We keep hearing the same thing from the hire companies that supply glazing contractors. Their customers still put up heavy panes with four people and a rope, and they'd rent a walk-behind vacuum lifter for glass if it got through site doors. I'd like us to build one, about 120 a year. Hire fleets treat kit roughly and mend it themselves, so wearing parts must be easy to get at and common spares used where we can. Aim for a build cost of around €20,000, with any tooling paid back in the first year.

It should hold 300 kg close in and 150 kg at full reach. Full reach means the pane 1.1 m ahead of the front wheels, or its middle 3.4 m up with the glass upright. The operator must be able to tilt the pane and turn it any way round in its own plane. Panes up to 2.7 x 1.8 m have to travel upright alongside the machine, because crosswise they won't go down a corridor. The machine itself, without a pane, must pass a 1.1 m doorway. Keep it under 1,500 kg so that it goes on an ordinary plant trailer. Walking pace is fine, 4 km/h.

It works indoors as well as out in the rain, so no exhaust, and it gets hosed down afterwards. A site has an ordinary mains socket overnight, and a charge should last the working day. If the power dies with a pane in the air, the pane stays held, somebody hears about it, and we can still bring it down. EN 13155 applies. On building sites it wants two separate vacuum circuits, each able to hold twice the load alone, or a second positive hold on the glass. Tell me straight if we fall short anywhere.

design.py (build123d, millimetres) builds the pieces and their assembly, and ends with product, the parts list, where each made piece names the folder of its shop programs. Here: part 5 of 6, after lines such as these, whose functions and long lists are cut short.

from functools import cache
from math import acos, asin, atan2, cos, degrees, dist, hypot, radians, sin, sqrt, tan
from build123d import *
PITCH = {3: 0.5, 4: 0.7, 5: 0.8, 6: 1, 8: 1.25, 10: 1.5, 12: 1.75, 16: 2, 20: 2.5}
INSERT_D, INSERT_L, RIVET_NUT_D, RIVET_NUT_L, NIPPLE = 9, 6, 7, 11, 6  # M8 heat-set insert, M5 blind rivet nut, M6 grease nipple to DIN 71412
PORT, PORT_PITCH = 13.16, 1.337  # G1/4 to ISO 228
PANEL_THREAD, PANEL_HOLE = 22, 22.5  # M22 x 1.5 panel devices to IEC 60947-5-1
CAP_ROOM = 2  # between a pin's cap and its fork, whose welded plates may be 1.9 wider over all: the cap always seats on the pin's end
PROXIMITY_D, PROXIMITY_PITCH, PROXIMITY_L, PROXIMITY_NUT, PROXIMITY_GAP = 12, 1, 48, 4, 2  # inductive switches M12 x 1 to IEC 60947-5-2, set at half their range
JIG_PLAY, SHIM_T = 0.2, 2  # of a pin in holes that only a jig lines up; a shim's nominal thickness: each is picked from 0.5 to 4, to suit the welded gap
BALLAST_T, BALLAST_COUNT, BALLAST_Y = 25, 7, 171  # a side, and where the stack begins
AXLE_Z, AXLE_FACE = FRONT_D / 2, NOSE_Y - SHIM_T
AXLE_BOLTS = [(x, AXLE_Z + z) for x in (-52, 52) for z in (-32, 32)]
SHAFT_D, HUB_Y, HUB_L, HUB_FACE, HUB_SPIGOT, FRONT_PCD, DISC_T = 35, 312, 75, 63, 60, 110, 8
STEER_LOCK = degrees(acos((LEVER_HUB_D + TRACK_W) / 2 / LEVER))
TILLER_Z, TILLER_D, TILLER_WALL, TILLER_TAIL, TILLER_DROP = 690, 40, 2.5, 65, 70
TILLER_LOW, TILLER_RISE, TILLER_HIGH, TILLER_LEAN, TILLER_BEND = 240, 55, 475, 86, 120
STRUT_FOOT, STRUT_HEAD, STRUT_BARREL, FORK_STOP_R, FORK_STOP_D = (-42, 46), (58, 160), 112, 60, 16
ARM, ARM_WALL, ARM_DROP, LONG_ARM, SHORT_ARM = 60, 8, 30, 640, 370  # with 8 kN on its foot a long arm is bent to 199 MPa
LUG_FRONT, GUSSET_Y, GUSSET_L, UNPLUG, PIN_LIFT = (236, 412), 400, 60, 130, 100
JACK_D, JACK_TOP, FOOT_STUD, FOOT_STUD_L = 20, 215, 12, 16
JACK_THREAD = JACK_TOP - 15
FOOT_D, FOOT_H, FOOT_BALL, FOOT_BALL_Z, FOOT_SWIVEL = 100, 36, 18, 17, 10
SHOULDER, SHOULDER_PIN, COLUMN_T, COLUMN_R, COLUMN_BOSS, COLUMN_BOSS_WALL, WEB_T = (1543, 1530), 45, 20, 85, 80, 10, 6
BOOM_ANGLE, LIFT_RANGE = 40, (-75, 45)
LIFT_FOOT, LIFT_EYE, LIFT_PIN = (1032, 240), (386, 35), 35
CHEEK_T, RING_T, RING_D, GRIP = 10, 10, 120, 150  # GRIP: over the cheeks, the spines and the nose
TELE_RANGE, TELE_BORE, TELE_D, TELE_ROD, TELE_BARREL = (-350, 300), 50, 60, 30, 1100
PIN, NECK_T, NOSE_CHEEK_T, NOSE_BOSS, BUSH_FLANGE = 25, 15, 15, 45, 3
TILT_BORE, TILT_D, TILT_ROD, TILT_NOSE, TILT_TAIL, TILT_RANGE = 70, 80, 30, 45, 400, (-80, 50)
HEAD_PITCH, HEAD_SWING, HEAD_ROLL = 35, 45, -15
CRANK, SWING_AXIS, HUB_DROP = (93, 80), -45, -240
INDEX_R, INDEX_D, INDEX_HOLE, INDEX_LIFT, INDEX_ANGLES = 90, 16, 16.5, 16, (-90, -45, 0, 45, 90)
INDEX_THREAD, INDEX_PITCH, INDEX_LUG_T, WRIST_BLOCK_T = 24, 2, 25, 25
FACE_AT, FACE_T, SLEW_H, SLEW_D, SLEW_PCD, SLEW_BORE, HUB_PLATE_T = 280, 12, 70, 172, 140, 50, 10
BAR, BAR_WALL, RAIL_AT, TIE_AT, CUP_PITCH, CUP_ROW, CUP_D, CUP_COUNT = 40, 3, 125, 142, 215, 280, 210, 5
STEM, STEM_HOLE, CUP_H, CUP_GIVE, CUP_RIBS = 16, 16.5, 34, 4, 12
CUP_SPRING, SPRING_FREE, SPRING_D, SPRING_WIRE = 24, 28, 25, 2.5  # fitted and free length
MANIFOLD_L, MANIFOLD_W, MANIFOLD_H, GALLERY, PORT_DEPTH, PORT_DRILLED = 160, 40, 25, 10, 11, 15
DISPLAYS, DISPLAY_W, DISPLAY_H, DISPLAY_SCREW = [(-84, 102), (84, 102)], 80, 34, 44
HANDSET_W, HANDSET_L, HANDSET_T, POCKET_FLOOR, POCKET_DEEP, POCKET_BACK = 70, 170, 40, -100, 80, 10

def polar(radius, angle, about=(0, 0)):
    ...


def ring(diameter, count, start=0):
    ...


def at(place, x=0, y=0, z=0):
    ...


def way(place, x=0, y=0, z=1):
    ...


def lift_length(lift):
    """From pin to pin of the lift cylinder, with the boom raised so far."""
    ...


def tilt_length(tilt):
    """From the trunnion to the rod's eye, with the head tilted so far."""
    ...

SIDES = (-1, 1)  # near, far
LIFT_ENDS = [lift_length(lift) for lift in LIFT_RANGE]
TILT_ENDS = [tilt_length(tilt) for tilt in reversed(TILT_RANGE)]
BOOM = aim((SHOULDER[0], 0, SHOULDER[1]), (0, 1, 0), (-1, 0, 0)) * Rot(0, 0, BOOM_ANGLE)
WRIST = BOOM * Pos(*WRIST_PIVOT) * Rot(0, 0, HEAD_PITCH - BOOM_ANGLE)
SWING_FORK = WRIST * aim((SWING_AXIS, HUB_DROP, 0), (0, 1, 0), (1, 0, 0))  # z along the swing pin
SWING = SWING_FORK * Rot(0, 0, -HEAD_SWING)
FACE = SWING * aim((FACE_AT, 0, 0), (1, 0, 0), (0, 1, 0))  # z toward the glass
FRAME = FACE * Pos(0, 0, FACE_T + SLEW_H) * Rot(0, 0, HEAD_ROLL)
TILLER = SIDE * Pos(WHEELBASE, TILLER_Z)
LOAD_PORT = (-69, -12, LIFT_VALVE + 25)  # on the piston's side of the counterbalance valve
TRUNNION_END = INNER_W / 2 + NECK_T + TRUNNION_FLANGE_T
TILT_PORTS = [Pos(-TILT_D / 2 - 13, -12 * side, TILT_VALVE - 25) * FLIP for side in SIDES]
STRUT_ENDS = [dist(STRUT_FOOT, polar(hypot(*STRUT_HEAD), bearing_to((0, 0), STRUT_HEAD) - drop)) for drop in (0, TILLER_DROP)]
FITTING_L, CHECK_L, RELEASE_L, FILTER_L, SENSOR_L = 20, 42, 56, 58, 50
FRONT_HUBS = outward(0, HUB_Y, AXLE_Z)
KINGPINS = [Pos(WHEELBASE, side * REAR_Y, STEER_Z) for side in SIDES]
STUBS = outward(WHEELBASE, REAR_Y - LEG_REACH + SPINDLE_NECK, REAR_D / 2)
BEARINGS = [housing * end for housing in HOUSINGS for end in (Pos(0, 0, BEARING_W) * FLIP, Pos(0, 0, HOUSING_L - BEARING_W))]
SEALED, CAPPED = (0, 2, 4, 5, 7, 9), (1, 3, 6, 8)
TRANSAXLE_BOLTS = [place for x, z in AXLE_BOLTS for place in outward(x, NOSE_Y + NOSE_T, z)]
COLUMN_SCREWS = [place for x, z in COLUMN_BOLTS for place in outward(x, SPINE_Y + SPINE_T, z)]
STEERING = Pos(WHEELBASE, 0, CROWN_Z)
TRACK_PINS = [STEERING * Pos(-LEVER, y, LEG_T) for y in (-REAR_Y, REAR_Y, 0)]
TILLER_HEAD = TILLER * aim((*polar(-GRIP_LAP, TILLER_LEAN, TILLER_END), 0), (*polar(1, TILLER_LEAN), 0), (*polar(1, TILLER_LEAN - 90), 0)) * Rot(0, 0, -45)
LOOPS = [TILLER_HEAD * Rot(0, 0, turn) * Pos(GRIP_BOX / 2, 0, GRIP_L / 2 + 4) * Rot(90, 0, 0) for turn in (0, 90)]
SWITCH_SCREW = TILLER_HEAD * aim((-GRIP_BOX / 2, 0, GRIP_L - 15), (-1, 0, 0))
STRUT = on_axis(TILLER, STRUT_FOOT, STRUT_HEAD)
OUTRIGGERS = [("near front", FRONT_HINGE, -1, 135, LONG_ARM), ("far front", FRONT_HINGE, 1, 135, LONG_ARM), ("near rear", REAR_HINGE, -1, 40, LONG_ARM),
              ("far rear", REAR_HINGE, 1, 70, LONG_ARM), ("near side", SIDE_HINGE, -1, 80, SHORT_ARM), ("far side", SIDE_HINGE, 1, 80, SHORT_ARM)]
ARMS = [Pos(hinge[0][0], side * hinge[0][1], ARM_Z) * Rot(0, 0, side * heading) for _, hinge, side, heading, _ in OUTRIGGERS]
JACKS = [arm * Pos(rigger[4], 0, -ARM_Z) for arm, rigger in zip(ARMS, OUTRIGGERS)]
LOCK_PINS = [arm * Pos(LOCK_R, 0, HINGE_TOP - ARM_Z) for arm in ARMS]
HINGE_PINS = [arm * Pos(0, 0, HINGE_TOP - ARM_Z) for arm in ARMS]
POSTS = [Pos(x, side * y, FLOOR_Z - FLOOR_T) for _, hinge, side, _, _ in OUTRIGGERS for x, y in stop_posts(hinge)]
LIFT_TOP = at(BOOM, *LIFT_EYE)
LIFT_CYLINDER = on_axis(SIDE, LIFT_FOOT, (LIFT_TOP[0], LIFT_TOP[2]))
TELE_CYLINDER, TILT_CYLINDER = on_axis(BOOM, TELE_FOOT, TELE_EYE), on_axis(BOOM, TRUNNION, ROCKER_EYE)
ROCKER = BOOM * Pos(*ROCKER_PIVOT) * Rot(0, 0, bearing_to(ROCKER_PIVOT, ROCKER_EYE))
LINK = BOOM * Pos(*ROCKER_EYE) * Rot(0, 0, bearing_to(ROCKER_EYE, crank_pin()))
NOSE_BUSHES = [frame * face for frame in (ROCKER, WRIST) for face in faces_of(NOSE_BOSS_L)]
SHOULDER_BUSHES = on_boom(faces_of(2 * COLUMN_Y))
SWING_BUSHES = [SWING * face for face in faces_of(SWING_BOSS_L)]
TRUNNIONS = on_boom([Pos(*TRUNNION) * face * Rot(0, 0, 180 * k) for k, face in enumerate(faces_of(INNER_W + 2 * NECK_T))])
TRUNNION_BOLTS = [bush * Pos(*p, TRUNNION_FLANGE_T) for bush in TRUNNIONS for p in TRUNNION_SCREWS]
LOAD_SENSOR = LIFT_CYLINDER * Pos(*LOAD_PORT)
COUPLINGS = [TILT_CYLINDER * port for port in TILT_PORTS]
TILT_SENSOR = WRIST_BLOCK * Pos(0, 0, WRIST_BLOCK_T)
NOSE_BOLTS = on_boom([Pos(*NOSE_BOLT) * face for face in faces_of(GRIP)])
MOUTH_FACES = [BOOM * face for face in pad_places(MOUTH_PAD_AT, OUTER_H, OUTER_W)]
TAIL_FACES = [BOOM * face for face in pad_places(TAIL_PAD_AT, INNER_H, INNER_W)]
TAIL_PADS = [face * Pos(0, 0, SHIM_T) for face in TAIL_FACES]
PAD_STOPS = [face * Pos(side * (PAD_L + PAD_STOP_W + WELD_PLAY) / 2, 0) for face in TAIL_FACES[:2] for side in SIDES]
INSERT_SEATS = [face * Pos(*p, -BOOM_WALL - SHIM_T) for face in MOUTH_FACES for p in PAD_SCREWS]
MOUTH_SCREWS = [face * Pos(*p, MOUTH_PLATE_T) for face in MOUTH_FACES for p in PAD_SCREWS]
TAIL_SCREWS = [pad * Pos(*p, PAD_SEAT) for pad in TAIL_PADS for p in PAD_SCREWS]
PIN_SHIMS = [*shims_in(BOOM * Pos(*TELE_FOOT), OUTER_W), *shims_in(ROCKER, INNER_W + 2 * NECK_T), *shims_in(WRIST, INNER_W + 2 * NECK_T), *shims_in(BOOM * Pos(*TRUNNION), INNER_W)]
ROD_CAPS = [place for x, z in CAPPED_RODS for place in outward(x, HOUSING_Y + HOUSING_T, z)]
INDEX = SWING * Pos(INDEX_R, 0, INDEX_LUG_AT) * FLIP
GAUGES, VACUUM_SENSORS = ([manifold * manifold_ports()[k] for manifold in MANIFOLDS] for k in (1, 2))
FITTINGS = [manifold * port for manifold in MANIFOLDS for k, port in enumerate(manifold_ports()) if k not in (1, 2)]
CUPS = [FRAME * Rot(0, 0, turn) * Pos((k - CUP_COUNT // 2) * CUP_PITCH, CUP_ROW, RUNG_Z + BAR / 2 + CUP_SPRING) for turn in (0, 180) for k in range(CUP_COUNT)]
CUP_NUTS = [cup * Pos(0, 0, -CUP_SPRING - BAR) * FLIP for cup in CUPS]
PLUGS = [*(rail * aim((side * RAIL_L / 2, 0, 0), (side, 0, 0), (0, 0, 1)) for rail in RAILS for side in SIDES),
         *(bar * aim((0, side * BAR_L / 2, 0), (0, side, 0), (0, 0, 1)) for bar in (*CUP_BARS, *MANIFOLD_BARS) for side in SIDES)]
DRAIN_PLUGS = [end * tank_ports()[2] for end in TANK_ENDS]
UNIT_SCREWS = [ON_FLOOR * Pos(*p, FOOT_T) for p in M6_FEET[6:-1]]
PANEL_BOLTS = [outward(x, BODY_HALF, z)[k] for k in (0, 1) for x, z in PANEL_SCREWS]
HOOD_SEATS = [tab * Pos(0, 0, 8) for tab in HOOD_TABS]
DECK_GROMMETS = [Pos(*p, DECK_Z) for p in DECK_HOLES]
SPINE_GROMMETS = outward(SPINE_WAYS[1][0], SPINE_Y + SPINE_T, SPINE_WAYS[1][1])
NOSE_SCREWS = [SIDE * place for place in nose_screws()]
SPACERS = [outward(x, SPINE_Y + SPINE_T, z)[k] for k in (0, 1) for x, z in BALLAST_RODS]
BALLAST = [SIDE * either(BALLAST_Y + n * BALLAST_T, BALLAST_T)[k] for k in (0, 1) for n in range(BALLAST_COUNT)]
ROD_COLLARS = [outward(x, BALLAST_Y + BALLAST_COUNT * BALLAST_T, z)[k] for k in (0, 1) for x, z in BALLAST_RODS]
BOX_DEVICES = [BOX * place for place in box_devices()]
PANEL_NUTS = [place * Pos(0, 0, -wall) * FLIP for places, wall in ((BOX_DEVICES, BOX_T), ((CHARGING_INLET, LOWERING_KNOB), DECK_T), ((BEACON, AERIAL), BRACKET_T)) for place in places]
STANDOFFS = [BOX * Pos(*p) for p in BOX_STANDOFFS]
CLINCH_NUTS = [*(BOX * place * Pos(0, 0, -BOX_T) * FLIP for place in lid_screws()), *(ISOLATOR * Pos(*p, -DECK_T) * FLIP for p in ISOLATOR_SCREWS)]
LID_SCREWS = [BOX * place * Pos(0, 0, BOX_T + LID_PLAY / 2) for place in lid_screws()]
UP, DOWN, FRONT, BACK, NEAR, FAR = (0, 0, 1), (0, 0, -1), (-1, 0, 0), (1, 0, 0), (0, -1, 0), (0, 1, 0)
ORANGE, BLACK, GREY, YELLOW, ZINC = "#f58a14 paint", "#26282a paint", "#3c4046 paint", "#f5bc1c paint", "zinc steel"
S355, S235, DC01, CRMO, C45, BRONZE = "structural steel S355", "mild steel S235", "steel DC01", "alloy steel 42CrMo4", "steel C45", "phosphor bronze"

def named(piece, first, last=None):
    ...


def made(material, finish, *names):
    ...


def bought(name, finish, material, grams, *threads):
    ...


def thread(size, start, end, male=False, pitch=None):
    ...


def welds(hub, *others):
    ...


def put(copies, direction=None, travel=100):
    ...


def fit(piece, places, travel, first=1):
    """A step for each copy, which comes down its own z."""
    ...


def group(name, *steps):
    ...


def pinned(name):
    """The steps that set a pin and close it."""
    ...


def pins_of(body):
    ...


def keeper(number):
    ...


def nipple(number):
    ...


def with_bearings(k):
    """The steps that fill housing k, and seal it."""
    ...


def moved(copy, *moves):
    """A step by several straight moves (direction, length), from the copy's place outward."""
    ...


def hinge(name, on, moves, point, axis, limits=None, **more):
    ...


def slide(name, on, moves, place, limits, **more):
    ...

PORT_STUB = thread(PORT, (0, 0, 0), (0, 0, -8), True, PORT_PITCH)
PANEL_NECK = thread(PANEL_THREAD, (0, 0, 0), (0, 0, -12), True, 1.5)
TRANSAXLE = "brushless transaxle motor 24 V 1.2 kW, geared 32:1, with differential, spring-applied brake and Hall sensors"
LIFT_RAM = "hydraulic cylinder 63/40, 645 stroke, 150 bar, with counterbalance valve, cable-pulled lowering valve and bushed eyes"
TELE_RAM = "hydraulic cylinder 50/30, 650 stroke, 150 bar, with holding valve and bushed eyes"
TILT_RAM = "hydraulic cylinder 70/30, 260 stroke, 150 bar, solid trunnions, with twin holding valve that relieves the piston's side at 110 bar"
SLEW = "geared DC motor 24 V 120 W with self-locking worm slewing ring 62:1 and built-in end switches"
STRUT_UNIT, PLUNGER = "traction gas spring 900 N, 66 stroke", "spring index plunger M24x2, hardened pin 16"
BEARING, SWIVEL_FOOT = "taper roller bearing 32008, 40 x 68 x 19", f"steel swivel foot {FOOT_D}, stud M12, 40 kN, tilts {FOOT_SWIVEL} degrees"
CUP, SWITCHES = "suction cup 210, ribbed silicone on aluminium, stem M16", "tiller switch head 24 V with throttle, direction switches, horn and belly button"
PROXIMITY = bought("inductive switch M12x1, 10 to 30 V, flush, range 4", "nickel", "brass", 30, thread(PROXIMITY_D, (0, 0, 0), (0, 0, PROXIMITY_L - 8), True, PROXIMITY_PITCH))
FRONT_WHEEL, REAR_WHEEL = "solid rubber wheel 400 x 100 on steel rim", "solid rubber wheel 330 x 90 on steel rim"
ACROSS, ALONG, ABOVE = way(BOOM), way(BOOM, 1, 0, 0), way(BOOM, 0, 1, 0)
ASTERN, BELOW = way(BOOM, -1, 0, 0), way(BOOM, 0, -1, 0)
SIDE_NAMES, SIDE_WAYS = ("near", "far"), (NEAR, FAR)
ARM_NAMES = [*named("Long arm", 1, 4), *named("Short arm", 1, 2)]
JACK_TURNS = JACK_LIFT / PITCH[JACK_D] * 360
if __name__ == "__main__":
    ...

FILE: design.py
    pieces = {
        **made(S355, ORANGE, "Floor", "Spine", "Spine web", "Front bulkhead", "Side web", "Panel post", "Battery stop", "Keeper", "Column side", "Column front", "Column rear", "Column boss",
               "Outer tube", "Boom cheek", "Shoulder ring", "Lifting ear", "Mouth collar", "Mouth plate", "Rocker plate", "Nose boss", "Tilt link", "Link tie", "Wrist plate", "Wrist block", "Upper fork", "Index plate", "Swing boss",
               "Swing web", "Swing side", "Swing flag", "Face plate", "Index block", "Index lug", "Hub plate", "Frame rail", "Frame tie", "Cup bar", "Manifold bar"),
        **made(S355, BLACK, "Rear bulkhead", "Nose side", "Cross tube", "Front web", "Steering plate", "Tail post", "Tail beam", "Wheel leg", "Leg crown", "Steering lever", "Lever hub", "Track bar",
               "Tiller post", "Fork base", "Fork cheek", "Fork stop", "Tiller tube"),
        **made(S355, YELLOW, "Front hinge plate", "Side hinge plate", "Side gusset", "Rear hinge plate", "Stop post", "Hinge block", "Long arm", "Short arm", "Nut block"),
        **made(S355, GREY, "Inner tube", "Pad stop", "Neck plate", "Neck floor", "Neck roof", "Nose cheek"),
        **made(S235, ORANGE, "Near panel", "Far panel", "Hood tab"),
        **made(S235, BLACK, "Nose cover", "Housing side", "Deck ledge", "Deck", "Signal bracket", "Ballast plate", "Ballast spacer", "Battery strap", "Tiller sleeve", "Tiller flag", "Strut lug", "Tiller head", "Tiller loop"),
        **made(S235, ZINC, "Tank shell", "Tank end"),
        **made(S235, GREY, "Hose guard"),
        **made(DC01, BLACK, "Control box", "Box lid"),
        **made(DC01, ZINC, "Axle shim", "Column shim", "Mouth shim", "Tail shim"),
        **made(CRMO, BLACK, "Spindle"),
        **made(S355, ZINC, "Jack screw", "Jack wing"),
        **made(C45, ZINC, "Cross rod", "Large cap", "Small cap", "Link spacer", "Bearing spacer"),
        **made(C45, "blackened steel", "Front hub", "Bearing housing"),
        **made(CRMO, ZINC, "Shoulder pin", "Lift pin", "Boom pin", "Link pin", "Rod pin", "Lock pin", "Hinge pin"),
        **made(BRONZE, "bronze", "Shoulder bush", "Swing bush", "Nose bush", "Trunnion bush"),
        **made("PA6", "#e8e2cc plastic", "Mouth pad", "Tail pad"),
        **made("ASA", "#2c2f33 plastic", "Hood"),
        **made("stainless steel 304", "stainless steel", "Hose duct", "Cup spring"),
        **made("aluminium 6061-T6", "aluminium", "Manifold"),
        **made("FR4", "green plastic", "Control board"),
        **{name: {"bought": size} for size, names in {
            "ISO7380 M3x6": ("Board screw", "Display screw"), "ISO7380 M4x8": ("Lid screw",), "ISO7380 M4x10": ("Isolator screw",), "ISO7380 M5x12": ("Switch screw",), "ISO7380 M6x10": ("Panel screw",),
            "ISO7380 M6x12": ("Sill screw", "Hood screw", "Deck screw", "Tail pad screw"), "ISO7380 M6x16": ("Earth stud",), "ISO7380 M8x20": ("Box screw", "Mouth pad screw"),
            "ISO4762 M5x12": ("Nose screw",), "ISO4762 M5x35": ("Manifold screw",), "ISO4762 M6x12": ("Earth screw", "Unit screw", "Sensor screw"), "ISO4762 M6x16": ("Trunnion screw",),
            "ISO4762 M6x10": ("Terminal box screw",), "ISO4762 M6x45": ("Charger screw",), "ISO4762 M6x55": ("Duct screw",),
            "ISO4762 M8x12": ("Strap screw",), "ISO4762 M8x16": ("Oil unit screw",), "ISO4762 M8x20": ("Tank screw",), "ISO4762 M8x25": ("Strut head bolt",), "ISO4762 M8x80": ("Strut foot bolt",),
            "ISO4762 M12x25": ("Hub screw",), "ISO4762 M12x30": ("Slew screw",), "ISO4762 M12x90": ("Tiller bolt",),
            "ISO4017 M8x16": ("Clip bolt",), "ISO4762 M10x20": ("Rear wheel bolt",), "ISO4762 M10x30": ("Steering head bolt",), "ISO4017 M12x20": ("Front wheel bolt",),
            "ISO4017 M8x40": ("Wire bolt",), "ISO4017 M12x30": ("Nose bolt",), "ISO4017 M12x35": ("Transaxle bolt",), "ISO4017 M16x40": ("Column bolt",),
            "ISO10642 M8x20": ("Small cap screw",), "ISO10642 M10x25": ("Large cap screw",),
            "ISO7040 M8": ("Strut nut",), "ISO7040 M12": ("Tiller nut",), "ISO7040 M16": ("Cup nut",), "ISO7040 M20": ("Spindle nut",),
            "ISO7089 M6": ("Hood washer",), "ISO4032 M6": ("Knob nut", "Earth nut"), "INSERT M8x6": ("Pad insert",), "STANDOFF M3x8": ("Standoff",), "CLINCH M4": ("Clinch nut",)}.items() for name in names},
        "Foot": bought(SWIVEL_FOOT, ZINC, "steel", 750),
        "Foot ball": bought(SWIVEL_FOOT, ZINC, "steel", 60, thread(FOOT_STUD, (0, 0, FOOT_H), (0, 0, FOOT_H + FOOT_STUD_L), True)),
        **{name: bought(f"shim ring {pin} x {pin + 10} x {SHIM_T} to DIN 988", "steel", "steel", grams) for name, pin, grams in (("Shoulder shim", SHOULDER_PIN, 12), ("Lift shim", LIFT_PIN, 10), ("Pin shim", PIN, 7))},
        "Link bush": bought("flanged bronze bush 25 x 32 x 15 with graphite plugs", "bronze", "bronze", 55),
        "Rod collar": bought("slit clamp collar 30 x 54 x 15 with its M6 screw", ZINC, "steel", 180),
        "Nose knob": bought("mushroom knob 26, stud M6 x 10", "black plastic", "PA6", 12, thread(6, (0, 0, 0), (0, 0, -10), True)),
        "Wire post": bought("spacer sleeve 8.4 x 13 x 26", ZINC, "steel", 16),
        "Hood sleeve": bought("spacer sleeve 6.2 x 8 x 4.2", ZINC, "steel", 0.7),
        "Pad sleeve": bought("spacer sleeve 6.2 x 8 x 4", ZINC, "steel", 0.6),
        "Duct spacer": bought("spacer sleeve 6.4 x 10 x 44", ZINC, "steel", 16),
        "Charger spacer": bought("spacer sleeve 6.4 x 16 x 30", "aluminium", "aluminium", 14),
        "Deck grommet": bought("open grommet for a 60 hole in 3 sheet", "black rubber", "rubber EPDM", 9),
        "Bulkhead grommet": bought("open grommet for a 60 hole in 8 plate", "black rubber", "rubber EPDM", 13),
        "Spine grommet": bought("open grommet for a 60 hole in 15 plate", "black rubber", "rubber EPDM", 19),
        "Lid gasket": bought("self-adhesive foam gasket 7 x 3", "black rubber", "foam", 5),
        "Bearing inner": bought(BEARING, "steel", "steel", 170),
        "Bearing outer": bought(BEARING, "steel", "steel", 100),
        "Bearing shim": bought("shim ring 40 x 50 x 1 to DIN 988", "steel", "steel", 5.5),
        "Shaft seal": bought("shaft seal 48 x 72 x 8 with dust lip to DIN 3760 AS", "black rubber", "rubber NBR", 28),
        "Hub cap": bought("drive-in hub grease cap 72", BLACK, "steel", 75),
        "Track washer": bought("shim ring 12 x 18 x 1 to DIN 988", "steel", "steel", 1.1),
        "Spindle washer": bought("hardened washer 21 x 50 x 6 to DIN 6340", ZINC, "steel", 74),
        "Column washer": bought("wedge-locking washer pair 17 x 25.4 x 3.4", ZINC, "steel", 7),
        "Rivet nut": bought("flush blind rivet nut M5, 7 x 11", ZINC, "steel", 1.5, thread(5, (0, 0, RIVET_NUT_L), (0, 0, 0))),
        "Grease nipple": bought("grease nipple M6 to DIN 71412", ZINC, "steel", 3, thread(NIPPLE, (0, 0, 0), (0, 0, -5.5), True)),
        "Earth tag": bought("toothed ring terminal M6, 2.5 mm2", "nickel", "copper", 2),
        "Key": bought("parallel key 10 x 8 x 56 to DIN 6885", "steel", "steel", 34),
        "Lever key": bought("parallel key 10 x 8 x 40 to DIN 6885", "steel", "steel", 24),
        "Track screw": bought("shoulder screw 12 x 12, M10", "blackened steel", "steel", 34, thread(10, (0, 0, 0), (0, 0, -14), True)),
        "Tube plug": bought("ribbed tube plug 40 x 40", "#f58a14 plastic", "LDPE", 9),
        "Hose clip": bought("rubber-lined steel P-clip 34", "blackened steel", "steel", 30),
        "Front tyre": bought(FRONT_WHEEL, "black rubber", "rubber NR", 8200),
        "Front rim": bought(FRONT_WHEEL, GREY, "steel", 7400),
        "Rear tyre": bought(REAR_WHEEL, "black rubber", "rubber NR", 5500),
        "Rear rim": bought(REAR_WHEEL, BLACK, "steel", 4000),
        "Transaxle": bought(TRANSAXLE, BLACK, "cast iron", 39000, *(thread(12, (x, side * AXLE_FACE, z), (x, side * (AXLE_FACE - 20), z)) for side in SIDES for x, z in AXLE_BOLTS)),
        "Half shaft": bought(TRANSAXLE, "steel", "steel", 1750, thread(10, (0, 0, HUB_L - 0.5), (0, 0, HUB_L - 24.5))),
        "Lift barrel": bought(LIFT_RAM, BLACK, "steel", 17500, thread(PORT, LOAD_PORT, (*LOAD_PORT[:2], LOAD_PORT[2] - PORT_DEPTH), False, PORT_PITCH)),
        "Lift rod": bought(LIFT_RAM, "chrome", "steel", 11500),
        "Telescope barrel": bought(TELE_RAM, BLACK, "steel", 10500),
        "Telescope rod": bought(TELE_RAM, "chrome", "steel", 7200),
        "Tilt barrel": bought(TILT_RAM, BLACK, "steel", 8000, *(thread(NIPPLE, (0, side * TRUNNION_END, 0), (0, side * (TRUNNION_END - 8), 0)) for side in SIDES),
                              *(thread(PORT, at(port), at(port, z=-PORT_DEPTH), False, PORT_PITCH) for port in TILT_PORTS)),
        "Oil coupling": bought("swaged hydraulic hose end G1/4, 250 bar", ZINC, "steel", 45, PORT_STUB),
        "Tilt rod": bought(TILT_RAM, "chrome", "steel", 5400),
        "Strut barrel": bought(STRUT_UNIT, "stainless steel", "steel", 160),
        "Strut rod": bought(STRUT_UNIT, "chrome", "steel", 70),
        "Slew housing": bought(SLEW, BLACK, "cast iron", 10500, *(thread(12, (*p, 0), (*p, 22)) for p in ring(SLEW_PCD, 6))),
        "Slew ring": bought(SLEW, "steel", "steel", 4400, *(thread(12, (*p, SLEW_H), (*p, SLEW_H - 20)) for p in ring(SLEW_PCD, 6))),
        "Index body": bought(PLUNGER, ZINC, "steel", 150, thread(INDEX_THREAD, (0, 0, 0), (0, 0, -INDEX_LUG_T), True, INDEX_PITCH)),
        "Index pin": bought(PLUNGER, "blackened steel", "steel", 160),
        "Cup plate": bought(CUP, "#8c8c8c paint", "aluminium", 400, thread(STEM, (0, 0, -CUP_SPRING - BAR + 4), (0, 0, -CUP_SPRING - BAR - 24), True)),
        "Cup pad": bought(CUP, "#f4f1ec rubber", "silicone", 400),
        "Hose fitting": bought("push-in hose fitting G1/4", "nickel", "brass", 24, PORT_STUB),
        "Check valve": bought("vacuum check valve G1/4", "brass", "brass", 55, PORT_STUB),
        **{name: bought("sealing plug G1/4", "brass", "brass", 22, PORT_STUB) for name in ("Drain plug", "Port plug")},
        "Vacuum gauge": bought("vacuum gauge 50, 0 to -100 kPa, G1/4", "stainless steel", "stainless steel", 110, PORT_STUB),
        "Vacuum sensor": bought("vacuum transducer 0 to -100 kPa, 0.5 to 4.5 V, G1/4", "stainless steel", "stainless steel", 70, PORT_STUB),
        "Load sensor": bought("pressure transducer 0 to 250 bar, 0.5 to 4.5 V, G1/4", "stainless steel", "stainless steel", 70, PORT_STUB),
        "Boom sensor": bought("draw-wire length and angle sensor, 2 m, two outputs 0.5 to 4.5 V", "black plastic", "aluminium", 700),
        "Tilt sensor": bought("inclinometer 360 degrees, 0.5 to 4.5 V, IP67", "black plastic", "aluminium", 90),
        "Vacuum switch": bought("vacuum switch 24 V 10 A, on at -75 and off at -82 kPa, G1/4", ZINC, "steel", 140, PORT_STUB),
        "Release valve": bought("3/2 latching solenoid vacuum valve 24 V 6 W, G1/4, stays as it is without power", "brass", "brass", 330, PORT_STUB, thread(PORT, (0, 0, RELEASE_L), (0, 0, RELEASE_L - 11), False, PORT_PITCH)),
        "Vacuum filter": bought("vacuum line filter G1/4", "aluminium", "aluminium", 110, PORT_STUB),
        "Vacuum pump": bought("two-stage diaphragm vacuum pump 24 V 48 W, 28 L/min, to -90 kPa", "aluminium", "aluminium", 2100),
        "Power pack": bought("hydraulic power pack 24 V 2 kW, 6 L/min, 150 bar, with 5 L tank, relief valve and start relay", "#50555c paint", "steel", 19000),
        "Valve bank": bought("proportional valve bank 24 V 18 W, three pressure-compensated sections of 0.1 to 6 L/min, with bypass compensator", "aluminium", "aluminium", 5200),
        "Hose junction": bought("hose junction block, six ways", "black plastic", "aluminium", 380),
        "Battery": bought("lead-acid battery 12 V 120 Ah, maintenance-free", "#3a3d40 plastic", "lead", 36000),
        "Traction controller": bought("traction controller 24 V 150 A with brake output, interlock and creep inputs and throttle check", "#23408e plastic", "aluminium", 1700),
        "Contactor": bought("line contactor 24 V 250 A", "black plastic", "steel", 650),
        "Main fuse": bought("twin fuse holder with 200 A and 25 A fuses", "#b02820 plastic", "PA6", 140),
        "Terminal box": bought("terminal box 240 x 150 x 80, IP65, 24 V, 40 ways, 20 glands, with a 25 A control fuse and a 5 A fuse for each pump", "#8a8d90 plastic", "PC", 1200),
        "Charger": bought("sealed on-board battery charger 24 V 18 A, IP66, 110 to 240 V mains, with mains fuse, thermal cut-out and earth terminal", "aluminium", "aluminium", 2300),
        "Radio receiver": bought("radio remote receiver 24 V 3 W, with two monitored 8 A stop relays in series, a relay for each release button, serial output, aerial socket and cable input",
                                 "#e0b020 plastic", "ABS", 240),
        "Handset": bought("proportional radio handset with stop button and two release buttons, which also works and charges by its cable", "#e0b020 plastic", "ABS", 420),
        "Handset holder": bought("wall pocket for the handset", "black plastic", "PA6", 110),
        "Handset socket": bought("panel socket 22 mm, 7 poles, keyed", "black plastic", "PA6", 30, PANEL_NECK),
        "Aerial": bought("panel-mount whip aerial 433 MHz with coaxial lead", "black plastic", "PA6", 60, PANEL_NECK),
        "Beacon": bought("sounder with flashing beacon 10 to 30 V 3 W, 105 dB", "#d8381c plastic", "PC", 130, PANEL_NECK),
        "Backup battery": bought("sealed lead-acid battery 12 V 0.8 Ah in its holder", "#3a3d40 plastic", "lead", 380),
        "Dead-man switch": PROXIMITY, "Swing switch": PROXIMITY,
        "Switch nut": bought("lock nut M12x1", "nickel", "brass", 4, thread(PROXIMITY_D, (0, 0, 0), (0, 0, PROXIMITY_NUT), False, PROXIMITY_PITCH)),
        "Lowering knob": bought("pull knob 22 mm with Bowden cable, spring return", "#d8381c plastic", "PA6", 160, PANEL_NECK),
        "Display": bought("panel display 10 to 30 V 0.5 W for vacuum, load and battery", "#b4bc62 plastic", "ABS", 70, *(thread(3, (side * DISPLAY_SCREW, 0, 0), (side * DISPLAY_SCREW, 0, -6)) for side in SIDES)),
        "Stop button": bought("emergency stop button 22 mm, 24 V 10 A", "#d8381c plastic", "PA6", 55, PANEL_NECK),
        "Key switch": bought("key switch 22 mm, 24 V 10 A", "black plastic", "PA6", 60, PANEL_NECK),
        "Isolator": bought("battery isolator switch 24 V 250 A", "#e0601c plastic", "PA6", 210),
        "Charging inlet": bought("mains inlet 250 V 10 A with cap", "black plastic", "PA6", 35, PANEL_NECK),
        "Cable gland": bought("cable gland M22x1.5", "black plastic", "PA6", 14, PANEL_NECK),
        "Panel nut": bought("lock nut M22x1.5", "black plastic", "PA6", 2, thread(PANEL_THREAD, (0, 0, 0), (0, 0, 5), False, 1.5)),
        "Tiller switches": bought(SWITCHES, "black plastic", "PA6", 220, thread(5, (0.2 - TILLER_D / 2, 0, -15), (12.2 - TILLER_D / 2, 0, -15))),
        "Tiller socket": bought("snap-in panel socket 16, 8 poles, keyed", "black plastic", "PA6", 12),
        "Belly button": bought(SWITCHES, "#d8381c plastic", "PA6", 40),
    }
    for name in ("Small cap screw", "Large cap screw", "Trunnion screw", "Box screw", "Mouth pad screw", "Duct screw", "Nose screw"):
        pieces[name]["finish"] = ZINC
    pieces["Jack screw"]["threads"] = [thread(JACK_D, (0, 0, FOOT_H), (0, 0, JACK_THREAD), True)]
    pieces["Nut block"]["threads"] = [thread(JACK_D, (0, 0, ARM / 2), (0, 0, -ARM / 2))]

    bodies = {
        "chassis": ["Floor-1"],
        "steering": ["Tiller post-1", "Fork base-1", *named("Fork cheek", 1, 2), *named("Fork stop", 1, 2), "Steering lever-1", "Lever hub-1", "Lever key-1", "Large cap-11", "Large cap screw-11", "Track screw-3",
                     "Track washer-3", *named("Bearing inner", 5, 6), "Bearing spacer-3", "Bearing shim-3", "Tiller bolt-1", "Tiller nut-1", "Strut foot bolt-1", "Strut nut-1", "Dead-man switch-1", "Switch nut-1"],
        "tiller": ["Tiller tube-1", "Tiller sleeve-1", "Tiller flag-1", "Strut lug-1", "Tiller head-1", *named("Tiller loop", 1, 2), "Tiller switches-1", "Belly button-1", "Switch screw-1", "Tiller socket-1"],
        "strut barrel": ["Strut barrel-1"], "strut rod": ["Strut rod-1", "Strut head bolt-1", "Strut nut-2"], "track bar": ["Track bar-1"],
        "lift barrel": ["Lift barrel-1", "Load sensor-1"], "lift rod": ["Lift rod-1"], "tilt rod": ["Tilt rod-1"], "index pin": ["Index pin-1"],
        "tilt barrel": ["Tilt barrel-1", *named("Grease nipple", 5, 6), *named("Pin shim", 7, 8), *named("Oil coupling", 1, 2)],
        "boom": ["Outer tube-1", *named("Boom cheek", 1, 2), *named("Shoulder ring", 1, 2), "Mouth collar-1", *named("Mouth pad", 1, 4), *named("Pad insert", 1, 16), *named("Mouth pad screw", 1, 16),
                 "Hose duct-1", "Hose junction-1", *named("Duct spacer", 1, 2), *named("Duct screw", 1, 4), "Telescope barrel-1", *pins_of("boom"),
                 *named("Lifting ear", 1, 2), *named("Mouth plate", 1, 4), *named("Mouth shim", 1, 4), "Boom sensor-1", *named("Sensor screw", 1, 2),
                 *named("Shoulder shim", 1, 2), *named("Lift shim", 3, 4), *named("Pin shim", 1, 2)],
        "inner boom": ["Inner tube-1", *named("Tail pad", 1, 4), *named("Pad sleeve", 1, 16), *named("Tail pad screw", 1, 16), *named("Neck plate", 1, 2), "Neck floor-1", "Neck roof-1", *named("Nose cheek", 1, 2), *named("Nose bolt", 1, 2),
                       *named("Hose guard", 1, 2), *named("Hose clip", 1, 2), *named("Clip bolt", 1, 2), "Telescope rod-1", *pins_of("inner boom"),
                       *named("Pad stop", 1, 4), *named("Tail shim", 1, 4), *named("Trunnion bush", 1, 2), *named("Trunnion screw", 1, 6), "Wire post-1", "Wire bolt-1", *named("Pin shim", 3, 6)],
        "rocker": [*named("Rocker plate", 1, 2), "Nose boss-1", "Grease nipple-2", *named("Nose bush", 1, 2), *pins_of("rocker")],
        "link": [*named("Tilt link", 1, 2), "Link tie-1", *named("Link bush", 1, 4)],
        "wrist": [*named("Wrist plate", 1, 2), "Wrist block-1", "Nose boss-2", "Grease nipple-3", *named("Nose bush", 3, 4), "Upper fork-1", "Index plate-1", "Link spacer-1", *named("Lift shim", 5, 6), *pins_of("wrist"),
                  "Swing flag-1", "Tilt sensor-1", *named("Sensor screw", 3, 4)],
        "swing arm": ["Swing boss-1", "Grease nipple-4", *named("Swing bush", 1, 2), *named("Swing web", 1, 2), "Face plate-1", "Index lug-1", "Index body-1", "Slew housing-1", *named("Slew screw", 1, 6),
                      *named("Swing side", 1, 2), "Index block-1", "Swing switch-1", *named("Switch nut", 2, 3)],
        "cup frame": ["Hub plate-1", "Slew ring-1", *named("Hub screw", 1, 6), *named("Frame rail", 1, 2), *named("Frame tie", 1, 2), *named("Cup bar", 1, 3), *named("Manifold bar", 1, 2), *named("Tube plug", 1, len(PLUGS)),
                      *(copy for piece in ("Cup plate", "Cup pad", "Cup spring", "Cup nut") for copy in named(piece, 1, len(CUPS))),
                      *named("Manifold", 1, 2), *named("Rivet nut", 1, 4), *named("Manifold screw", 1, 4), *named("Hose fitting", 1, len(FITTINGS)), *named("Vacuum gauge", 1, 2), *named("Vacuum sensor", 1, 2)],
    }

    # MAG fillet welds, but the outrigger arms and the tail post are bevelled and welded through; the tanks and the jack wings are TIG welded.
    # Every screw without a lock nut or a locking washer is set with threadlocker, and every G1/4 thread with sealant.
    joins = [
        *welds("Floor-1", *named("Spine", 1, 2), "Spine web-1", "Front bulkhead-1", *named("Side web", 1, 2), *named("Side gusset", 1, 2), *named("Panel post", 1, 2), *named("Battery stop", 1, 4), *named("Stop post", 9, 12)),
        *welds("Front bulkhead-1", *named("Spine", 1, 2), *named("Nose side", 1, 2)), *welds("Cross tube-1", "Front bulkhead-1", *named("Nose side", 1, 2)),
        *(join for k in (1, 2) for join in (
            *welds(f"Spine-{k}", "Spine web-1", "Rear bulkhead-1", "Steering plate-1", f"Side hinge plate-{k}", f"Side web-{k}", *named("Ballast spacer", 2 * k - 1, 2 * k)),
            *welds(f"Side hinge plate-{k}", f"Side web-{k}", f"Side gusset-{k}", *named("Stop post", 7 + 2 * k, 8 + 2 * k)),
            *welds(f"Front hinge plate-{k}", *named("Nose side", 1, 2), "Front web-1", *named("Stop post", 1, 4)),
            *welds(f"Rear hinge plate-{k}", "Tail post-1", *named("Stop post", 5, 8)),
            *welds(f"Wheel leg-{k}", f"Leg crown-{k}", f"Spindle-{k + 2}"), *welds(f"Leg crown-{k}", f"Spindle-{k}"),
            *welds(f"Fork cheek-{k}", "Fork base-1", *named("Fork stop", 1, 2)),
            *welds(f"Column side-{k}", "Column front-1", "Column rear-1", "Column boss-1"),
            *welds(f"Boom cheek-{k}", "Outer tube-1", f"Shoulder ring-{k}", f"Lifting ear-{k}"),
            *welds(f"Neck plate-{k}", "Inner tube-1", "Neck floor-1", "Neck roof-1", f"Nose cheek-{k}"), *welds(f"Nose cheek-{k}", f"Hose guard-{k}"),
            *welds(f"Rocker plate-{k}", "Nose boss-1"), *welds(f"Tilt link-{k}", "Link tie-1"),
            *welds(f"Wrist plate-{k}", "Nose boss-2", "Wrist block-1", "Upper fork-1", "Index plate-1"),
            *welds(f"Swing web-{k}", "Swing boss-1", "Face plate-1", *named("Swing side", 1, 2)), *welds(f"Swing side-{k}", "Face plate-1"),
            *welds(f"Frame rail-{k}", "Hub plate-1", *named("Frame tie", 1, 2), *named("Cup bar", 1, 3), *named("Manifold bar", 1, 2)),
            *welds(f"Tank shell-{k}", *named("Tank end", 2 * k - 1, 2 * k)), *welds(f"Housing side-{k}", f"Deck ledge-{k}"),
            [f"Shoulder bush-{k}", f"Column side-{k}", "press"], [f"Swing bush-{k}", "Swing boss-1", "press"],
            [f"Nose bush-{k}", "Nose boss-1", "press"], [f"Nose bush-{k + 2}", "Nose boss-2", "press"],
            [f"Link bush-{k}", f"Tilt link-{3 - k}", "press"], [f"Link bush-{k + 2}", f"Tilt link-{3 - k}", "press"])),
        *welds("Tail beam-1", "Steering plate-1", "Tail post-1"), *welds("Outer tube-1", "Mouth collar-1", *named("Mouth plate", 1, 4)), *welds("Inner tube-1", *named("Pad stop", 1, 4)),
        *welds("Index block-1", "Swing web-2", "Index lug-1"), *welds("Index plate-1", "Swing flag-1"), *welds("Wrist block-1", "Upper fork-1", "Index plate-1"), *welds("Neck roof-1", "Inner tube-1", "Neck floor-1"),
        *welds("Near panel-1", *named("Hood tab", 1, 3)), *welds("Far panel-1", *named("Hood tab", 4, 6)),
        *welds("Fork base-1", "Tiller post-1"), *welds("Steering lever-1", "Lever hub-1"), ["Tiller socket-1", "Tiller tube-1", "snap"],
        *([f"Rod collar-{k}", f"Cross rod-{number}", "clamp"] for k, number in enumerate((1, 3, 1, 3), 1)), ["Handset-1", "Handset holder-1", "rests"],
        *welds("Tiller tube-1", "Tiller sleeve-1", "Tiller flag-1", "Strut lug-1", "Tiller head-1"), *welds("Tiller head-1", *named("Tiller loop", 1, 2)),
        *([f"Keeper-{k}", host, "weld"] for k, host in enumerate(("Shoulder ring-2", "Spine-2", "Boom cheek-2", "Upper fork-1", *["Boom cheek-2"] * 2, *["Nose cheek-2"] * 2, "Rocker plate-2", "Wrist plate-2"), 1)),
        *([f"Bearing outer-{k}", f"Bearing housing-{(k + 1) // 2}", "press"] for k in range(1, len(BEARINGS) + 1)),
        *([f"{piece}-{k}", f"Bearing housing-{mouth // 2 + 1}", "press"] for piece, mouths in (("Shaft seal", SEALED), ("Hub cap", CAPPED)) for k, mouth in enumerate(mouths, 1)),
        *([f"Tube plug-{k}", tube, "press"] for k, tube in enumerate((t for t in (*named("Frame rail", 1, 2), *named("Cup bar", 1, 3), *named("Manifold bar", 1, 2)) for _ in SIDES), 1)),
        *([copy, "Control box-1", "press"] for copy in (*named("Standoff", 1, len(STANDOFFS)), *named("Clinch nut", 1, 4))),
        *([copy, "Deck-1", "press"] for copy in named("Clinch nut", 5, 8)), ["Lid gasket-1", "Box lid-1", "glue"],
        *([f"Pad insert-{k + 1}", f"Mouth pad-{k // 4 + 1}", "press"] for k in range(len(INSERT_SEATS))),  # set hot, so that the nylon flows into their knurls
        *([f"Rivet nut-{k}", f"Manifold bar-{(k + 1) // 2}", "crimp"] for k in range(1, 5)),  # their upset bulge is left out
    ]

    lift_stroke, tilt_stroke = [end - lift_length(0) for end in LIFT_ENDS], [end - tilt_length(0) for end in TILT_ENDS]
    joints = [
        # Below -20 degrees of boom the head, and at last the nose, can meet the outriggers, the body or the floor: there the controller allows only creep speed.
        hinge("lift", "chassis", "boom", at(BOOM), ACROSS, LIFT_RANGE),
        hinge("lift cylinder", "chassis", "lift barrel", at(LIFT_CYLINDER), ACROSS),
        slide("lift stroke", "lift barrel", "lift rod", LIFT_CYLINDER, lift_stroke),
        slide("telescope", "boom", "inner boom", TELE_CYLINDER, TELE_RANGE),
        hinge("tilt", "inner boom", "wrist", at(WRIST), ACROSS, TILT_RANGE),
        hinge("rocker", "inner boom", "rocker", at(ROCKER), ACROSS),
        hinge("link", "rocker", "link", at(LINK), ACROSS),
        hinge("tilt cylinder", "inner boom", "tilt barrel", at(TILT_CYLINDER), ACROSS),
        slide("tilt stroke", "tilt barrel", "tilt rod", TILT_CYLINDER, tilt_stroke),
        hinge("swing", "wrist", "swing arm", at(SWING), way(SWING), (INDEX_ANGLES[0] + HEAD_SWING, INDEX_ANGLES[-1] + HEAD_SWING), after={"index": INDEX_LIFT}, holds_by=["Index pin-1", "Index plate-1"]),
        slide("index", "swing arm", "index pin", INDEX, (0, INDEX_LIFT), holds_by=["Index pin-1", "Index body-1"]),
        hinge("rotation", "swing arm", "cup frame", at(FRAME), way(FRAME), (-180 - HEAD_ROLL, 180 - HEAD_ROLL)),
        hinge("steering", "chassis", "steering", at(STEERING), UP, (-STEER_LOCK, STEER_LOCK), holds_by="hand"),
        hinge("track bar", "steering", "track bar", at(TRACK_PINS[2]), UP),
        hinge("tiller", "steering", "tiller", at(TILLER), FAR, (0, TILLER_DROP), holds_by=["Strut barrel-1", "Strut rod-1"]),
        hinge("strut", "steering", "strut barrel", at(STRUT), FAR),
        slide("strut stroke", "strut barrel", "strut rod", STRUT, (0, STRUT_ENDS[1] - STRUT_ENDS[0])),
    ]
    loops = [
        {"between": ["lift rod", "boom"], "at": LIFT_TOP, "axis": ACROSS},
        {"between": ["link", "wrist"], "at": at(WRIST, *CRANK), "axis": ACROSS},
        {"between": ["tilt rod", "rocker"], "at": at(LINK), "axis": ACROSS},
        {"between": ["strut rod", "tiller"], "at": at(TILLER, *STRUT_HEAD), "axis": FAR},
    ]
    stops = [
        *({"joint": "telescope", "at": end, "between": ["Telescope rod-1", "Telescope barrel-1"]} for end in TELE_RANGE),
        *({"joint": "index", "at": end, "between": ["Index pin-1", "Index body-1"]} for end in (0, INDEX_LIFT)),
        *({"joint": "steering", "at": side * STEER_LOCK, "between": ["Track bar-1", "Lever hub-1"]} for side in SIDES),
        {"joint": "tiller", "at": 0, "between": ["Tiller tube-1", "Fork stop-1"]}, {"joint": "tiller", "at": TILLER_DROP, "between": ["Tiller tube-1", "Fork stop-2"]},
    ]

    wheel_steps, outrigger_steps = [], []
    for k, (side, out) in enumerate(zip(SIDE_NAMES, SIDE_WAYS), 1):
        bodies[f"{side} front wheel"] = [*(f"{piece}-{k}" for piece in ("Half shaft", "Key", "Front hub", "Front rim", "Front tyre")), *named("Front wheel bolt", 6 * k - 5, 6 * k),
                                         f"Large cap-{k + 4}", f"Large cap screw-{k + 4}"]
        bodies[f"{side} leg"] = [f"Wheel leg-{k}", f"Leg crown-{k}", f"Track screw-{k}", f"Track washer-{k}", *(f"{piece}-{n}" for piece in ("Spindle", "Spindle washer", "Spindle nut") for n in (k, k + 2)),
                                 *named("Bearing inner", 2 * k - 1, 2 * k), *named("Bearing inner", 2 * k + 5, 2 * k + 6), *(f"{piece}-{n}" for piece in ("Bearing spacer", "Bearing shim") for n in (k, k + 3))]
        bodies[f"{side} rear wheel"] = [f"Bearing housing-{k + 3}", *named("Bearing outer", 2 * k + 5, 2 * k + 6), f"Rear rim-{k}", f"Rear tyre-{k}", *named("Rear wheel bolt", 5 * k - 4, 5 * k),
                                        f"Shaft seal-{k + 4}", f"Hub cap-{k + 2}", f"Grease nipple-{k + 9}"]
        joints += [hinge(f"{side} front wheel", "chassis", f"{side} front wheel", at(FRONT_HUBS[k - 1]), FAR),
                   hinge(f"{side} kingpin", "chassis", f"{side} leg", at(KINGPINS[k - 1]), UP),
                   hinge(f"{side} rear wheel", f"{side} leg", f"{side} rear wheel", at(STUBS[k - 1]), FAR)]
        loops.append({"between": ["track bar", f"{side} leg"], "at": at(TRACK_PINS[k - 1]), "axis": UP})
        wheel_steps += [
            put(f"Key-{k}", BACK, 20), put(f"Front hub-{k}", out, 100), put(f"Large cap-{k + 4}", out, 20), put(f"Large cap screw-{k + 4}", out, 35),
            put([f"Front rim-{k}", f"Front tyre-{k}"], out, 120), put(named("Front wheel bolt", 6 * k - 5, 6 * k), out, 80),
            group(f"{side} leg", put(f"Wheel leg-{k}"), put(f"Spindle-{k + 2}", out, 30), put(f"Leg crown-{k}", UP, 20), put(f"Spindle-{k}", UP, 30)),
            put(f"@{side} leg", DOWN, 150), put(f"Spindle washer-{k}", UP, 45), put(f"Spindle nut-{k}", UP, 40), put(f"Hub cap-{k}", UP, 40),
            group(f"{side} hub", *with_bearings(k + 3)), put(f"@{side} hub", out, 140), put(f"Spindle washer-{k + 2}", out, 45), put(f"Spindle nut-{k + 2}", out, 40), put(f"Hub cap-{k + 2}", out, 40),
            put([f"Rear rim-{k}", f"Rear tyre-{k}"], out, 120), put(named("Rear wheel bolt", 5 * k - 4, 5 * k), out, 60)]

    for k, (name, place, side, heading, _) in enumerate(OUTRIGGERS, 1):
        arm, pin, lock, jack, foot = (f"{name} {part}" for part in ("arm", "pin", "lock", "jack", "foot"))
        swing, outboard = (min(place[1]) - heading, max(place[1]) - heading), way(ARMS[k - 1], 1, 0, 0)
        bodies[arm] = [f"Hinge block-{k}", ARM_NAMES[k - 1], f"Nut block-{k}"]
        bodies[pin], bodies[lock], bodies[foot] = [f"Hinge pin-{k}"], [f"Lock pin-{k}"], [f"Foot-{k}"]
        bodies[jack] = [f"{piece}-{k}" for piece in ("Jack screw", "Jack wing", "Foot ball")]
        joins += [*welds(ARM_NAMES[k - 1], f"Hinge block-{k}", f"Nut block-{k}"), *welds(f"Jack screw-{k}", f"Jack wing-{k}")]
        # On uneven ground a jack also goes 19 mm below the level of the floor
        joints += [hinge(arm, "chassis", arm, at(ARMS[k - 1]), (0, 0, side), swing, holds_by=[f"Lock pin-{k}", f"Hinge block-{k}"]),
                   slide(pin, "chassis", pin, HINGE_PINS[k - 1], (0, PIN_LIFT), comes_out=True),
                   slide(lock, "chassis", lock, LOCK_PINS[k - 1], (0, PIN_LIFT), loose=True),
                   {"name": jack, "type": "screw", "on": arm, "moves": jack, "at": at(JACKS[k - 1]), "axis": UP, "pitch": PITCH[JACK_D], "range": (0, JACK_TURNS)},
                   {"name": foot, "type": "ball", "on": jack, "moves": foot, "at": at(JACKS[k - 1], z=FOOT_BALL_Z), "axis": UP, "slack": True}]
        stops += [{"joint": arm, "at": end, "between": [f"Hinge block-{k}", f"Stop post-{2 * k - 1 + n}"]} for n, end in enumerate(swing)]
        outrigger_steps += [
            group(jack, put(f"Jack screw-{k}"), put(f"Jack wing-{k}", UP, 20)),
            group(arm, put(f"Hinge block-{k}"), put(ARM_NAMES[k - 1], outboard, 20), put(f"Nut block-{k}", outboard, 20), put(f"@{jack}", UP, 180), put([f"Foot-{k}", f"Foot ball-{k}"], DOWN, 40)),
            put(f"@{arm}", outboard, UNPLUG), put(f"Hinge pin-{k}", UP, PIN_LIFT), put(f"Lock pin-{k}", UP, PIN_LIFT)]

    order = [
        group("chassis", put("Floor-1"), put(named("Spine", 1, 2), UP), put("Spine web-1", UP, 200), keeper(2), put([*named("Side web", 1, 2), *named("Side gusset", 1, 2)], UP), put(named("Side hinge plate", 1, 2), UP), put("Front bulkhead-1", FRONT),
              put("Cross tube-1", FRONT), put(named("Nose side", 1, 2), FRONT), put("Front hinge plate-1", FRONT), put("Front web-1", UP, 320), put("Front hinge plate-2", FRONT),
              put("Steering plate-1", DOWN), put("Tail beam-1", DOWN), put("Tail post-1", DOWN), put("Rear hinge plate-2", DOWN), put("Rear hinge plate-1", DOWN),
              put(named("Stop post", 1, len(POSTS)), DOWN), put("Rear bulkhead-1", UP), put(named("Panel post", 1, 2), UP), put(named("Battery stop", 1, 4), UP),
              *fit("Ballast spacer", SPACERS, 320)),
        put("@chassis"), put("Bulkhead grommet-1", BACK, 25), *fit("Spine grommet", SPINE_GROMMETS, 30),
        put(["Transaxle-1", *named("Half shaft", 1, 2)], DOWN, 280), put(named("Axle shim", 1, 2), UP, 320), *fit("Transaxle bolt", TRANSAXLE_BOLTS, 40),
        *(step for k in (1, 2, 3) for step in (group(f"steering head {k}", *with_bearings(k)), put(f"@steering head {k}", UP, 200))), put(named("Steering head bolt", 1, 15), DOWN, 40),
        *wheel_steps,
        group("steering lever", put("Lever hub-1"), put("Steering lever-1", DOWN, 30), put("Track washer-3", UP, 10)),
        put(named("Track washer", 1, 2), FRONT, 30), put("Track bar-1", NEAR, 620), put("@steering lever", DOWN, 380), put(named("Track screw", 1, 3), UP, 220),
        group("column", put("Column side-2"), put(["Column front-1", "Column rear-1", "Column boss-1"], NEAR), put("Column side-1", NEAR), nipple(1), *fit("Shoulder bush", SHOULDER_BUSHES, 50)),
        put("@column", UP, 250), put(named("Column shim", 1, 2), UP, 220), *fit("Column washer", COLUMN_SCREWS, 20), *fit("Column bolt", COLUMN_SCREWS, 40),
        put(named("Cross rod", 1, 3), NEAR, 760),
        *(put(f"Ballast plate-{k}", SIDE_WAYS[(k - 1) // BALLAST_COUNT], 250) for k in range(1, len(BALLAST) + 1)),

        *fit("Rod collar", ROD_COLLARS, 40),
        group("deck", put("Deck-1"), put(named("Clinch nut", 5, 8), DOWN, 20), put("Isolator-1", UP, 70), put(named("Isolator screw", 1, 4), UP, 20), *fit("Deck grommet", DECK_GROMMETS, 20),
              put(["Charging inlet-1", "Lowering knob-1", "Earth stud-1"], BACK, 60), put([*named("Panel nut", 8, 9), "Earth tag-2"], FRONT, 60), put("Earth nut-1", FRONT, 20)),
        moved("@deck", (UP, 45), (BACK, 750)), put(named("Deck screw", 1, 4), UP, 20),
        *(step for k, (side, out) in enumerate(zip(SIDE_NAMES, SIDE_WAYS), 1) for step in (
            group(f"{side} housing side", put(f"Housing side-{k}"), put(f"Deck ledge-{k}", SIDE_WAYS[2 - k], 20)), put(f"@{side} housing side", out, 40))),
        *fit("Large cap", ROD_CAPS, 20, 7), *fit("Large cap screw", ROD_CAPS, 35, 7),
        group("tiller fork", put("Tiller post-1"), put("Fork base-1", UP, 30), put(named("Fork cheek", 1, 2), UP), put(named("Fork stop", 1, 2), NEAR), put("Dead-man switch-1", FAR, 20), put("Switch nut-1", FAR, 50)),
        put("@tiller fork", UP, 250), put("Lever key-1", DOWN, 60), put("Large cap-11", DOWN, 20), put("Large cap screw-11", DOWN, 35),
        *outrigger_steps,
        put(["Lift barrel-1", "Lift rod-1"], way(LIFT_CYLINDER), 500), put(named("Lift shim", 1, 2), UP, 150), *pinned("Lift pin-1"), put("Load sensor-1", way(LOAD_SENSOR), 20),
        put("Terminal box-1", FRONT, 40), put(named("Terminal box screw", 1, 4), FRONT, 30), put(named("Charger spacer", 1, 4), UP, 200),
        put([*named("Vacuum pump", 1, 2), "Traction controller-1", "Contactor-1", "Main fuse-1", "Charger-1", "Power pack-1", "Valve bank-1"], UP, 320),
        put("Earth tag-1", UP, 20), put(["Earth screw-1", *named("Unit screw", 1, len(UNIT_SCREWS)), *named("Oil unit screw", 1, 4)], UP, 30), put(named("Charger screw", 1, 4), UP, 60),
        put(named("Battery", 1, 2), UP, 400), put(named("Battery strap", 1, 2), UP, 300), put(named("Strap screw", 1, 4), UP, 30),
        *(step for k in (1, 2) for step in (group(f"tank {k}", put(f"Tank shell-{k}"), put(f"Tank end-{2 * k - 1}", FRONT), put(f"Tank end-{2 * k}", BACK)), put(f"@tank {k}", UP))),
        put(named("Tank screw", 1, 4), UP, 30), put([*named("Check valve", 1, 2), *named("Port plug", 1, 2)], FRONT, 20), *fit("Drain plug", DRAIN_PLUGS, 20),
        put([*named("Vacuum switch", 1, 2), *named("Release valve", 1, 2)], BACK, 20), put(named("Vacuum filter", 1, 2), BACK, 20),

        group("inner boom", put("Inner tube-1"), put("Neck plate-1", NEAR), put("Neck plate-2", FAR), put("Neck floor-1", BELOW), put("Neck roof-1", ABOVE), put("Nose cheek-1", NEAR), put("Nose cheek-2", FAR),
              put(named("Hose guard", 1, 2), ASTERN), keeper(7), keeper(8), *fit("Nose bolt", NOSE_BOLTS, 40),
              *fit("Pad stop", PAD_STOPS, 20), *fit("Tail shim", TAIL_FACES, 20), *fit("Tail pad", TAIL_PADS, 20), *fit("Pad sleeve", TAIL_SCREWS, 20), *fit("Tail pad screw", TAIL_SCREWS, 30)),
        group("boom", put("Outer tube-1"), put("Mouth collar-1", ALONG), put("Boom cheek-1", NEAR), put("Boom cheek-2", FAR), put("Shoulder ring-1", NEAR), put("Shoulder ring-2", FAR),
              put("Lifting ear-1", NEAR), put("Lifting ear-2", FAR), *fit("Mouth plate", MOUTH_FACES, 20), *(keeper(k) for k in (1, 3, 5, 6)), put("@inner boom", ALONG, 780),
              *(step for k, face in enumerate(MOUTH_FACES, 1) for step in (
                  group(f"mouth pad {k}", put(f"Mouth pad-{k}"), put(named("Pad insert", 4 * k - 3, 4 * k), way(face), 15), put(f"Mouth shim-{k}", way(face), 15)),
                  moved(f"@mouth pad {k}", (ALONG, 130), (way(face), 250)))),
              *fit("Mouth pad screw", MOUTH_SCREWS, 30),
              put(["Telescope barrel-1", "Telescope rod-1"], ASTERN, 1900), put(named("Pin shim", 1, 2), ABOVE), *pinned("Boom pin-1"), *pinned("Rod pin-1"), *pinned("Boom pin-2"),
              put(["Boom sensor-1", "Wire post-1"], FAR, 20), put([*named("Sensor screw", 1, 2), "Wire bolt-1"], FAR, 50),
              put(named("Duct spacer", 1, 2), NEAR), put("Hose duct-1", NEAR), put("Hose junction-1", NEAR), put(named("Duct screw", 1, 4), NEAR, 70), put(named("Hose clip", 1, 2), NEAR, 20), put(named("Clip bolt", 1, 2), NEAR, 30)),
        put("@boom", UP, 300), put(named("Shoulder shim", 1, 2), ASTERN, 150), *pinned("Shoulder pin-1"), put(named("Lift shim", 3, 4), BELOW), *pinned("Lift pin-2"),

        group("swing arm", put("Swing web-2"), put(named("Swing side", 1, 2), way(SWING)), put("Swing web-1", way(SWING)), put("Face plate-1", way(FACE)), put("Swing boss-1", way(SWING), 130),
              put("Index block-1", way(SWING, z=-1)), put("Index lug-1", way(SWING, z=-1)), nipple(4), *fit("Swing bush", SWING_BUSHES, 40),
              put(["Slew housing-1", "Slew ring-1"], way(FACE)),
              *(moved(f"Slew screw-{k}", (way(FACE, z=-1), 40), (way(FACE, x, 0, 0), 200)) for k, (x, _) in enumerate(ring(SLEW_PCD, 6), 1)),
              group("swing switch", put("Swing switch-1"), put("Switch nut-2", way(SWING), 40)), moved("@swing switch", (way(SWING), 20), (way(SWING, 0, -1, 0), 60)), put("Switch nut-3", way(SWING, z=-1), 10)),
        group("link", put("Tilt link-1"), put("Link bush-2", FAR, 20), put("Link bush-4", FAR, 20), put("Link tie-1", FAR, 30),
              group("link half", put("Tilt link-2"), put("Link bush-1", NEAR, 20), put("Link bush-3", NEAR, 20)), put("@link half", FAR, 30)),
        group("rocker", put("Nose boss-1"), put("Rocker plate-1", NEAR), put("Rocker plate-2", FAR), keeper(9), nipple(2), *fit("Nose bush", NOSE_BUSHES[:2], 40)),
        group("wrist", put("Nose boss-2"), put("Wrist plate-1", NEAR), put("Wrist block-1", FAR), put("Wrist plate-2", FAR), nipple(3),
              put(["Upper fork-1", "Index plate-1"], way(WRIST, 1, 0, 0), 150), put("Swing flag-1", way(SWING_FORK), 20), keeper(4), keeper(10),
              *fit("Nose bush", NOSE_BUSHES[2:], 40, 3), put("@swing arm", way(SWING, 0, 1, 0), 220), put(named("Lift shim", 5, 6), way(SWING_FORK, 0, 1, 0), 150),
              moved("Lift pin-3", (way(SWING_FORK), GRIP + CAP_ROOM + 1), (way(SWING_FORK, -1, 0, 0), 150)), *pinned("Lift pin-3")[1:],
              put("Tilt sensor-1", way(TILT_SENSOR), 40), put(named("Sensor screw", 3, 4), way(TILT_SENSOR), 40),
              put(["Index body-1", "Index pin-1"], way(INDEX), 50),
              put("@link", way(WRIST, 0, 1, 0)), put("Link spacer-1", way(WRIST, 1, 0, 0)), *pinned("Link pin-2")),
        put("@rocker", ALONG, 200), put(named("Pin shim", 3, 4), BELOW, 70), *pinned("Boom pin-3"), put("@wrist", ALONG, 200), put(named("Pin shim", 5, 6), BELOW, 70), *pinned("Boom pin-4"),
        group("tilt cylinder", put(["Tilt barrel-1", "Tilt rod-1"]), *fit("Pin shim", PIN_SHIMS[6:], 30, 7), *fit("Oil coupling", COUPLINGS, 20)), put("@tilt cylinder", ABOVE, 200),
        *fit("Trunnion bush", TRUNNIONS, 30), *fit("Trunnion screw", TRUNNION_BOLTS, 30), nipple(5), nipple(6), *pinned("Link pin-1"),
        group("cup frame", put("Hub plate-1"), put(named("Frame rail", 1, 2), way(FRAME)), put(named("Frame tie", 1, 2), way(FRAME)), put([*named("Cup bar", 1, 3), *named("Manifold bar", 1, 2)], way(FRAME)), *fit("Tube plug", PLUGS, 20),
              put(named("Rivet nut", 1, 4), way(FRAME), 20), put(named("Manifold", 1, 2), way(FRAME)), put(named("Manifold screw", 1, 4), way(FRAME), 40), *fit("Hose fitting", FITTINGS, 20), *fit("Vacuum gauge", GAUGES, 20),
              *fit("Vacuum sensor", VACUUM_SENSORS, 20),
              put(named("Cup spring", 1, len(CUPS)), way(FRAME), 30), *(put([f"Cup plate-{k}", f"Cup pad-{k}"], way(FRAME)) for k in range(1, len(CUPS) + 1)), *fit("Cup nut", CUP_NUTS, 40)),
        put("@cup frame", way(FRAME)), put(named("Hub screw", 1, 6), way(FRAME), 130),

        group("control box", put("Control box-1"), put(named("Standoff", 1, len(STANDOFFS)), FAR, 20), *fit("Clinch nut", CLINCH_NUTS[:4], 20),
              *fit("Stop button", BOX_DEVICES[:1], 60), *fit("Key switch", BOX_DEVICES[1:2], 60), *fit("Cable gland", BOX_DEVICES[2:6], 30), *fit("Handset socket", BOX_DEVICES[6:], 60), *fit("Panel nut", PANEL_NUTS[:7], 50)),
        put("@control box", NEAR), put(named("Box screw", 1, 4), NEAR, 30), put(["Control board-1", "Radio receiver-1"], NEAR, 200),
        moved("Backup battery-1", (NEAR, 35), (DOWN, 50), (NEAR, 150)), put(named("Board screw", 1, len(STANDOFFS)), NEAR, 20),
        group("signals", put("Signal bracket-1"), put(["Beacon-1", "Aerial-1"], UP, 60), put(named("Panel nut", 10, 11), DOWN, 60)),
        put("@signals", FAR), put("Handset holder-1", FAR), put(named("Box screw", 5, 8), FAR, 30), moved("Handset-1", (UP, POCKET_DEEP + 5), (FAR, 100)),
        group("lid", put("Box lid-1"), put("Lid gasket-1", FAR, 40), put(named("Display", 1, 2), NEAR, 40), put(named("Display screw", 1, 4), FAR, 20)), put("@lid", NEAR, 50), *fit("Lid screw", LID_SCREWS, 20),
        group("tiller", put("Tiller tube-1"), put("Tiller sleeve-1", NEAR, 60), put("Tiller flag-1", FAR, 20), put("Strut lug-1", way(TILLER, *polar(1, TILLER_RISE + 90), 0), 20), put("Tiller head-1", way(TILLER_HEAD), 60),
              *(put(f"Tiller loop-{k}", way(loop, 1, 0, 0), 20) for k, loop in enumerate(LOOPS, 1)), put(["Tiller switches-1", "Belly button-1"], way(TILLER_HEAD), 40), *fit("Switch screw", [SWITCH_SCREW], 20),
              put("Tiller socket-1", NEAR, 20)),
        put("@tiller", way(TILLER, *polar(1, TILLER_RISE), 0)), put("Tiller bolt-1", NEAR), put("Tiller nut-1", FAR, 30),
        put(["Strut barrel-1", "Strut rod-1"], way(TILLER, *polar(1, TILLER_RISE + 90), 0), 50), put(["Strut foot bolt-1", "Strut head bolt-1"], NEAR), put(named("Strut nut", 1, 2), FAR, 30),
        *(step for k, (side, out) in enumerate(zip(SIDE_NAMES, SIDE_WAYS)) for step in (
            group(f"{side} panel", put(f"{side.capitalize()} panel-1"), put(named("Hood tab", 3 * k + 1, 3 * k + 3), SIDE_WAYS[1 - k], 20)), moved(f"@{side} panel", (out, 12), (UP, 600)))),
        put(named("Sill screw", 1, 6), UP, 30), *fit("Panel screw", PANEL_BOLTS, 20),
        moved("Hood-1", (UP, 15), (FRONT, 450), (UP, 200)), *(step for piece in ("Hood sleeve", "Hood washer", "Hood screw") for step in fit(piece, HOOD_SEATS, 20)),
        group("nose cover", put("Nose cover-1"), put("Nose knob-1", UP, 20), put("Knob nut-1", DOWN, 20)), put("@nose cover", UP), *fit("Nose screw", NOSE_SCREWS, 20),
    ]
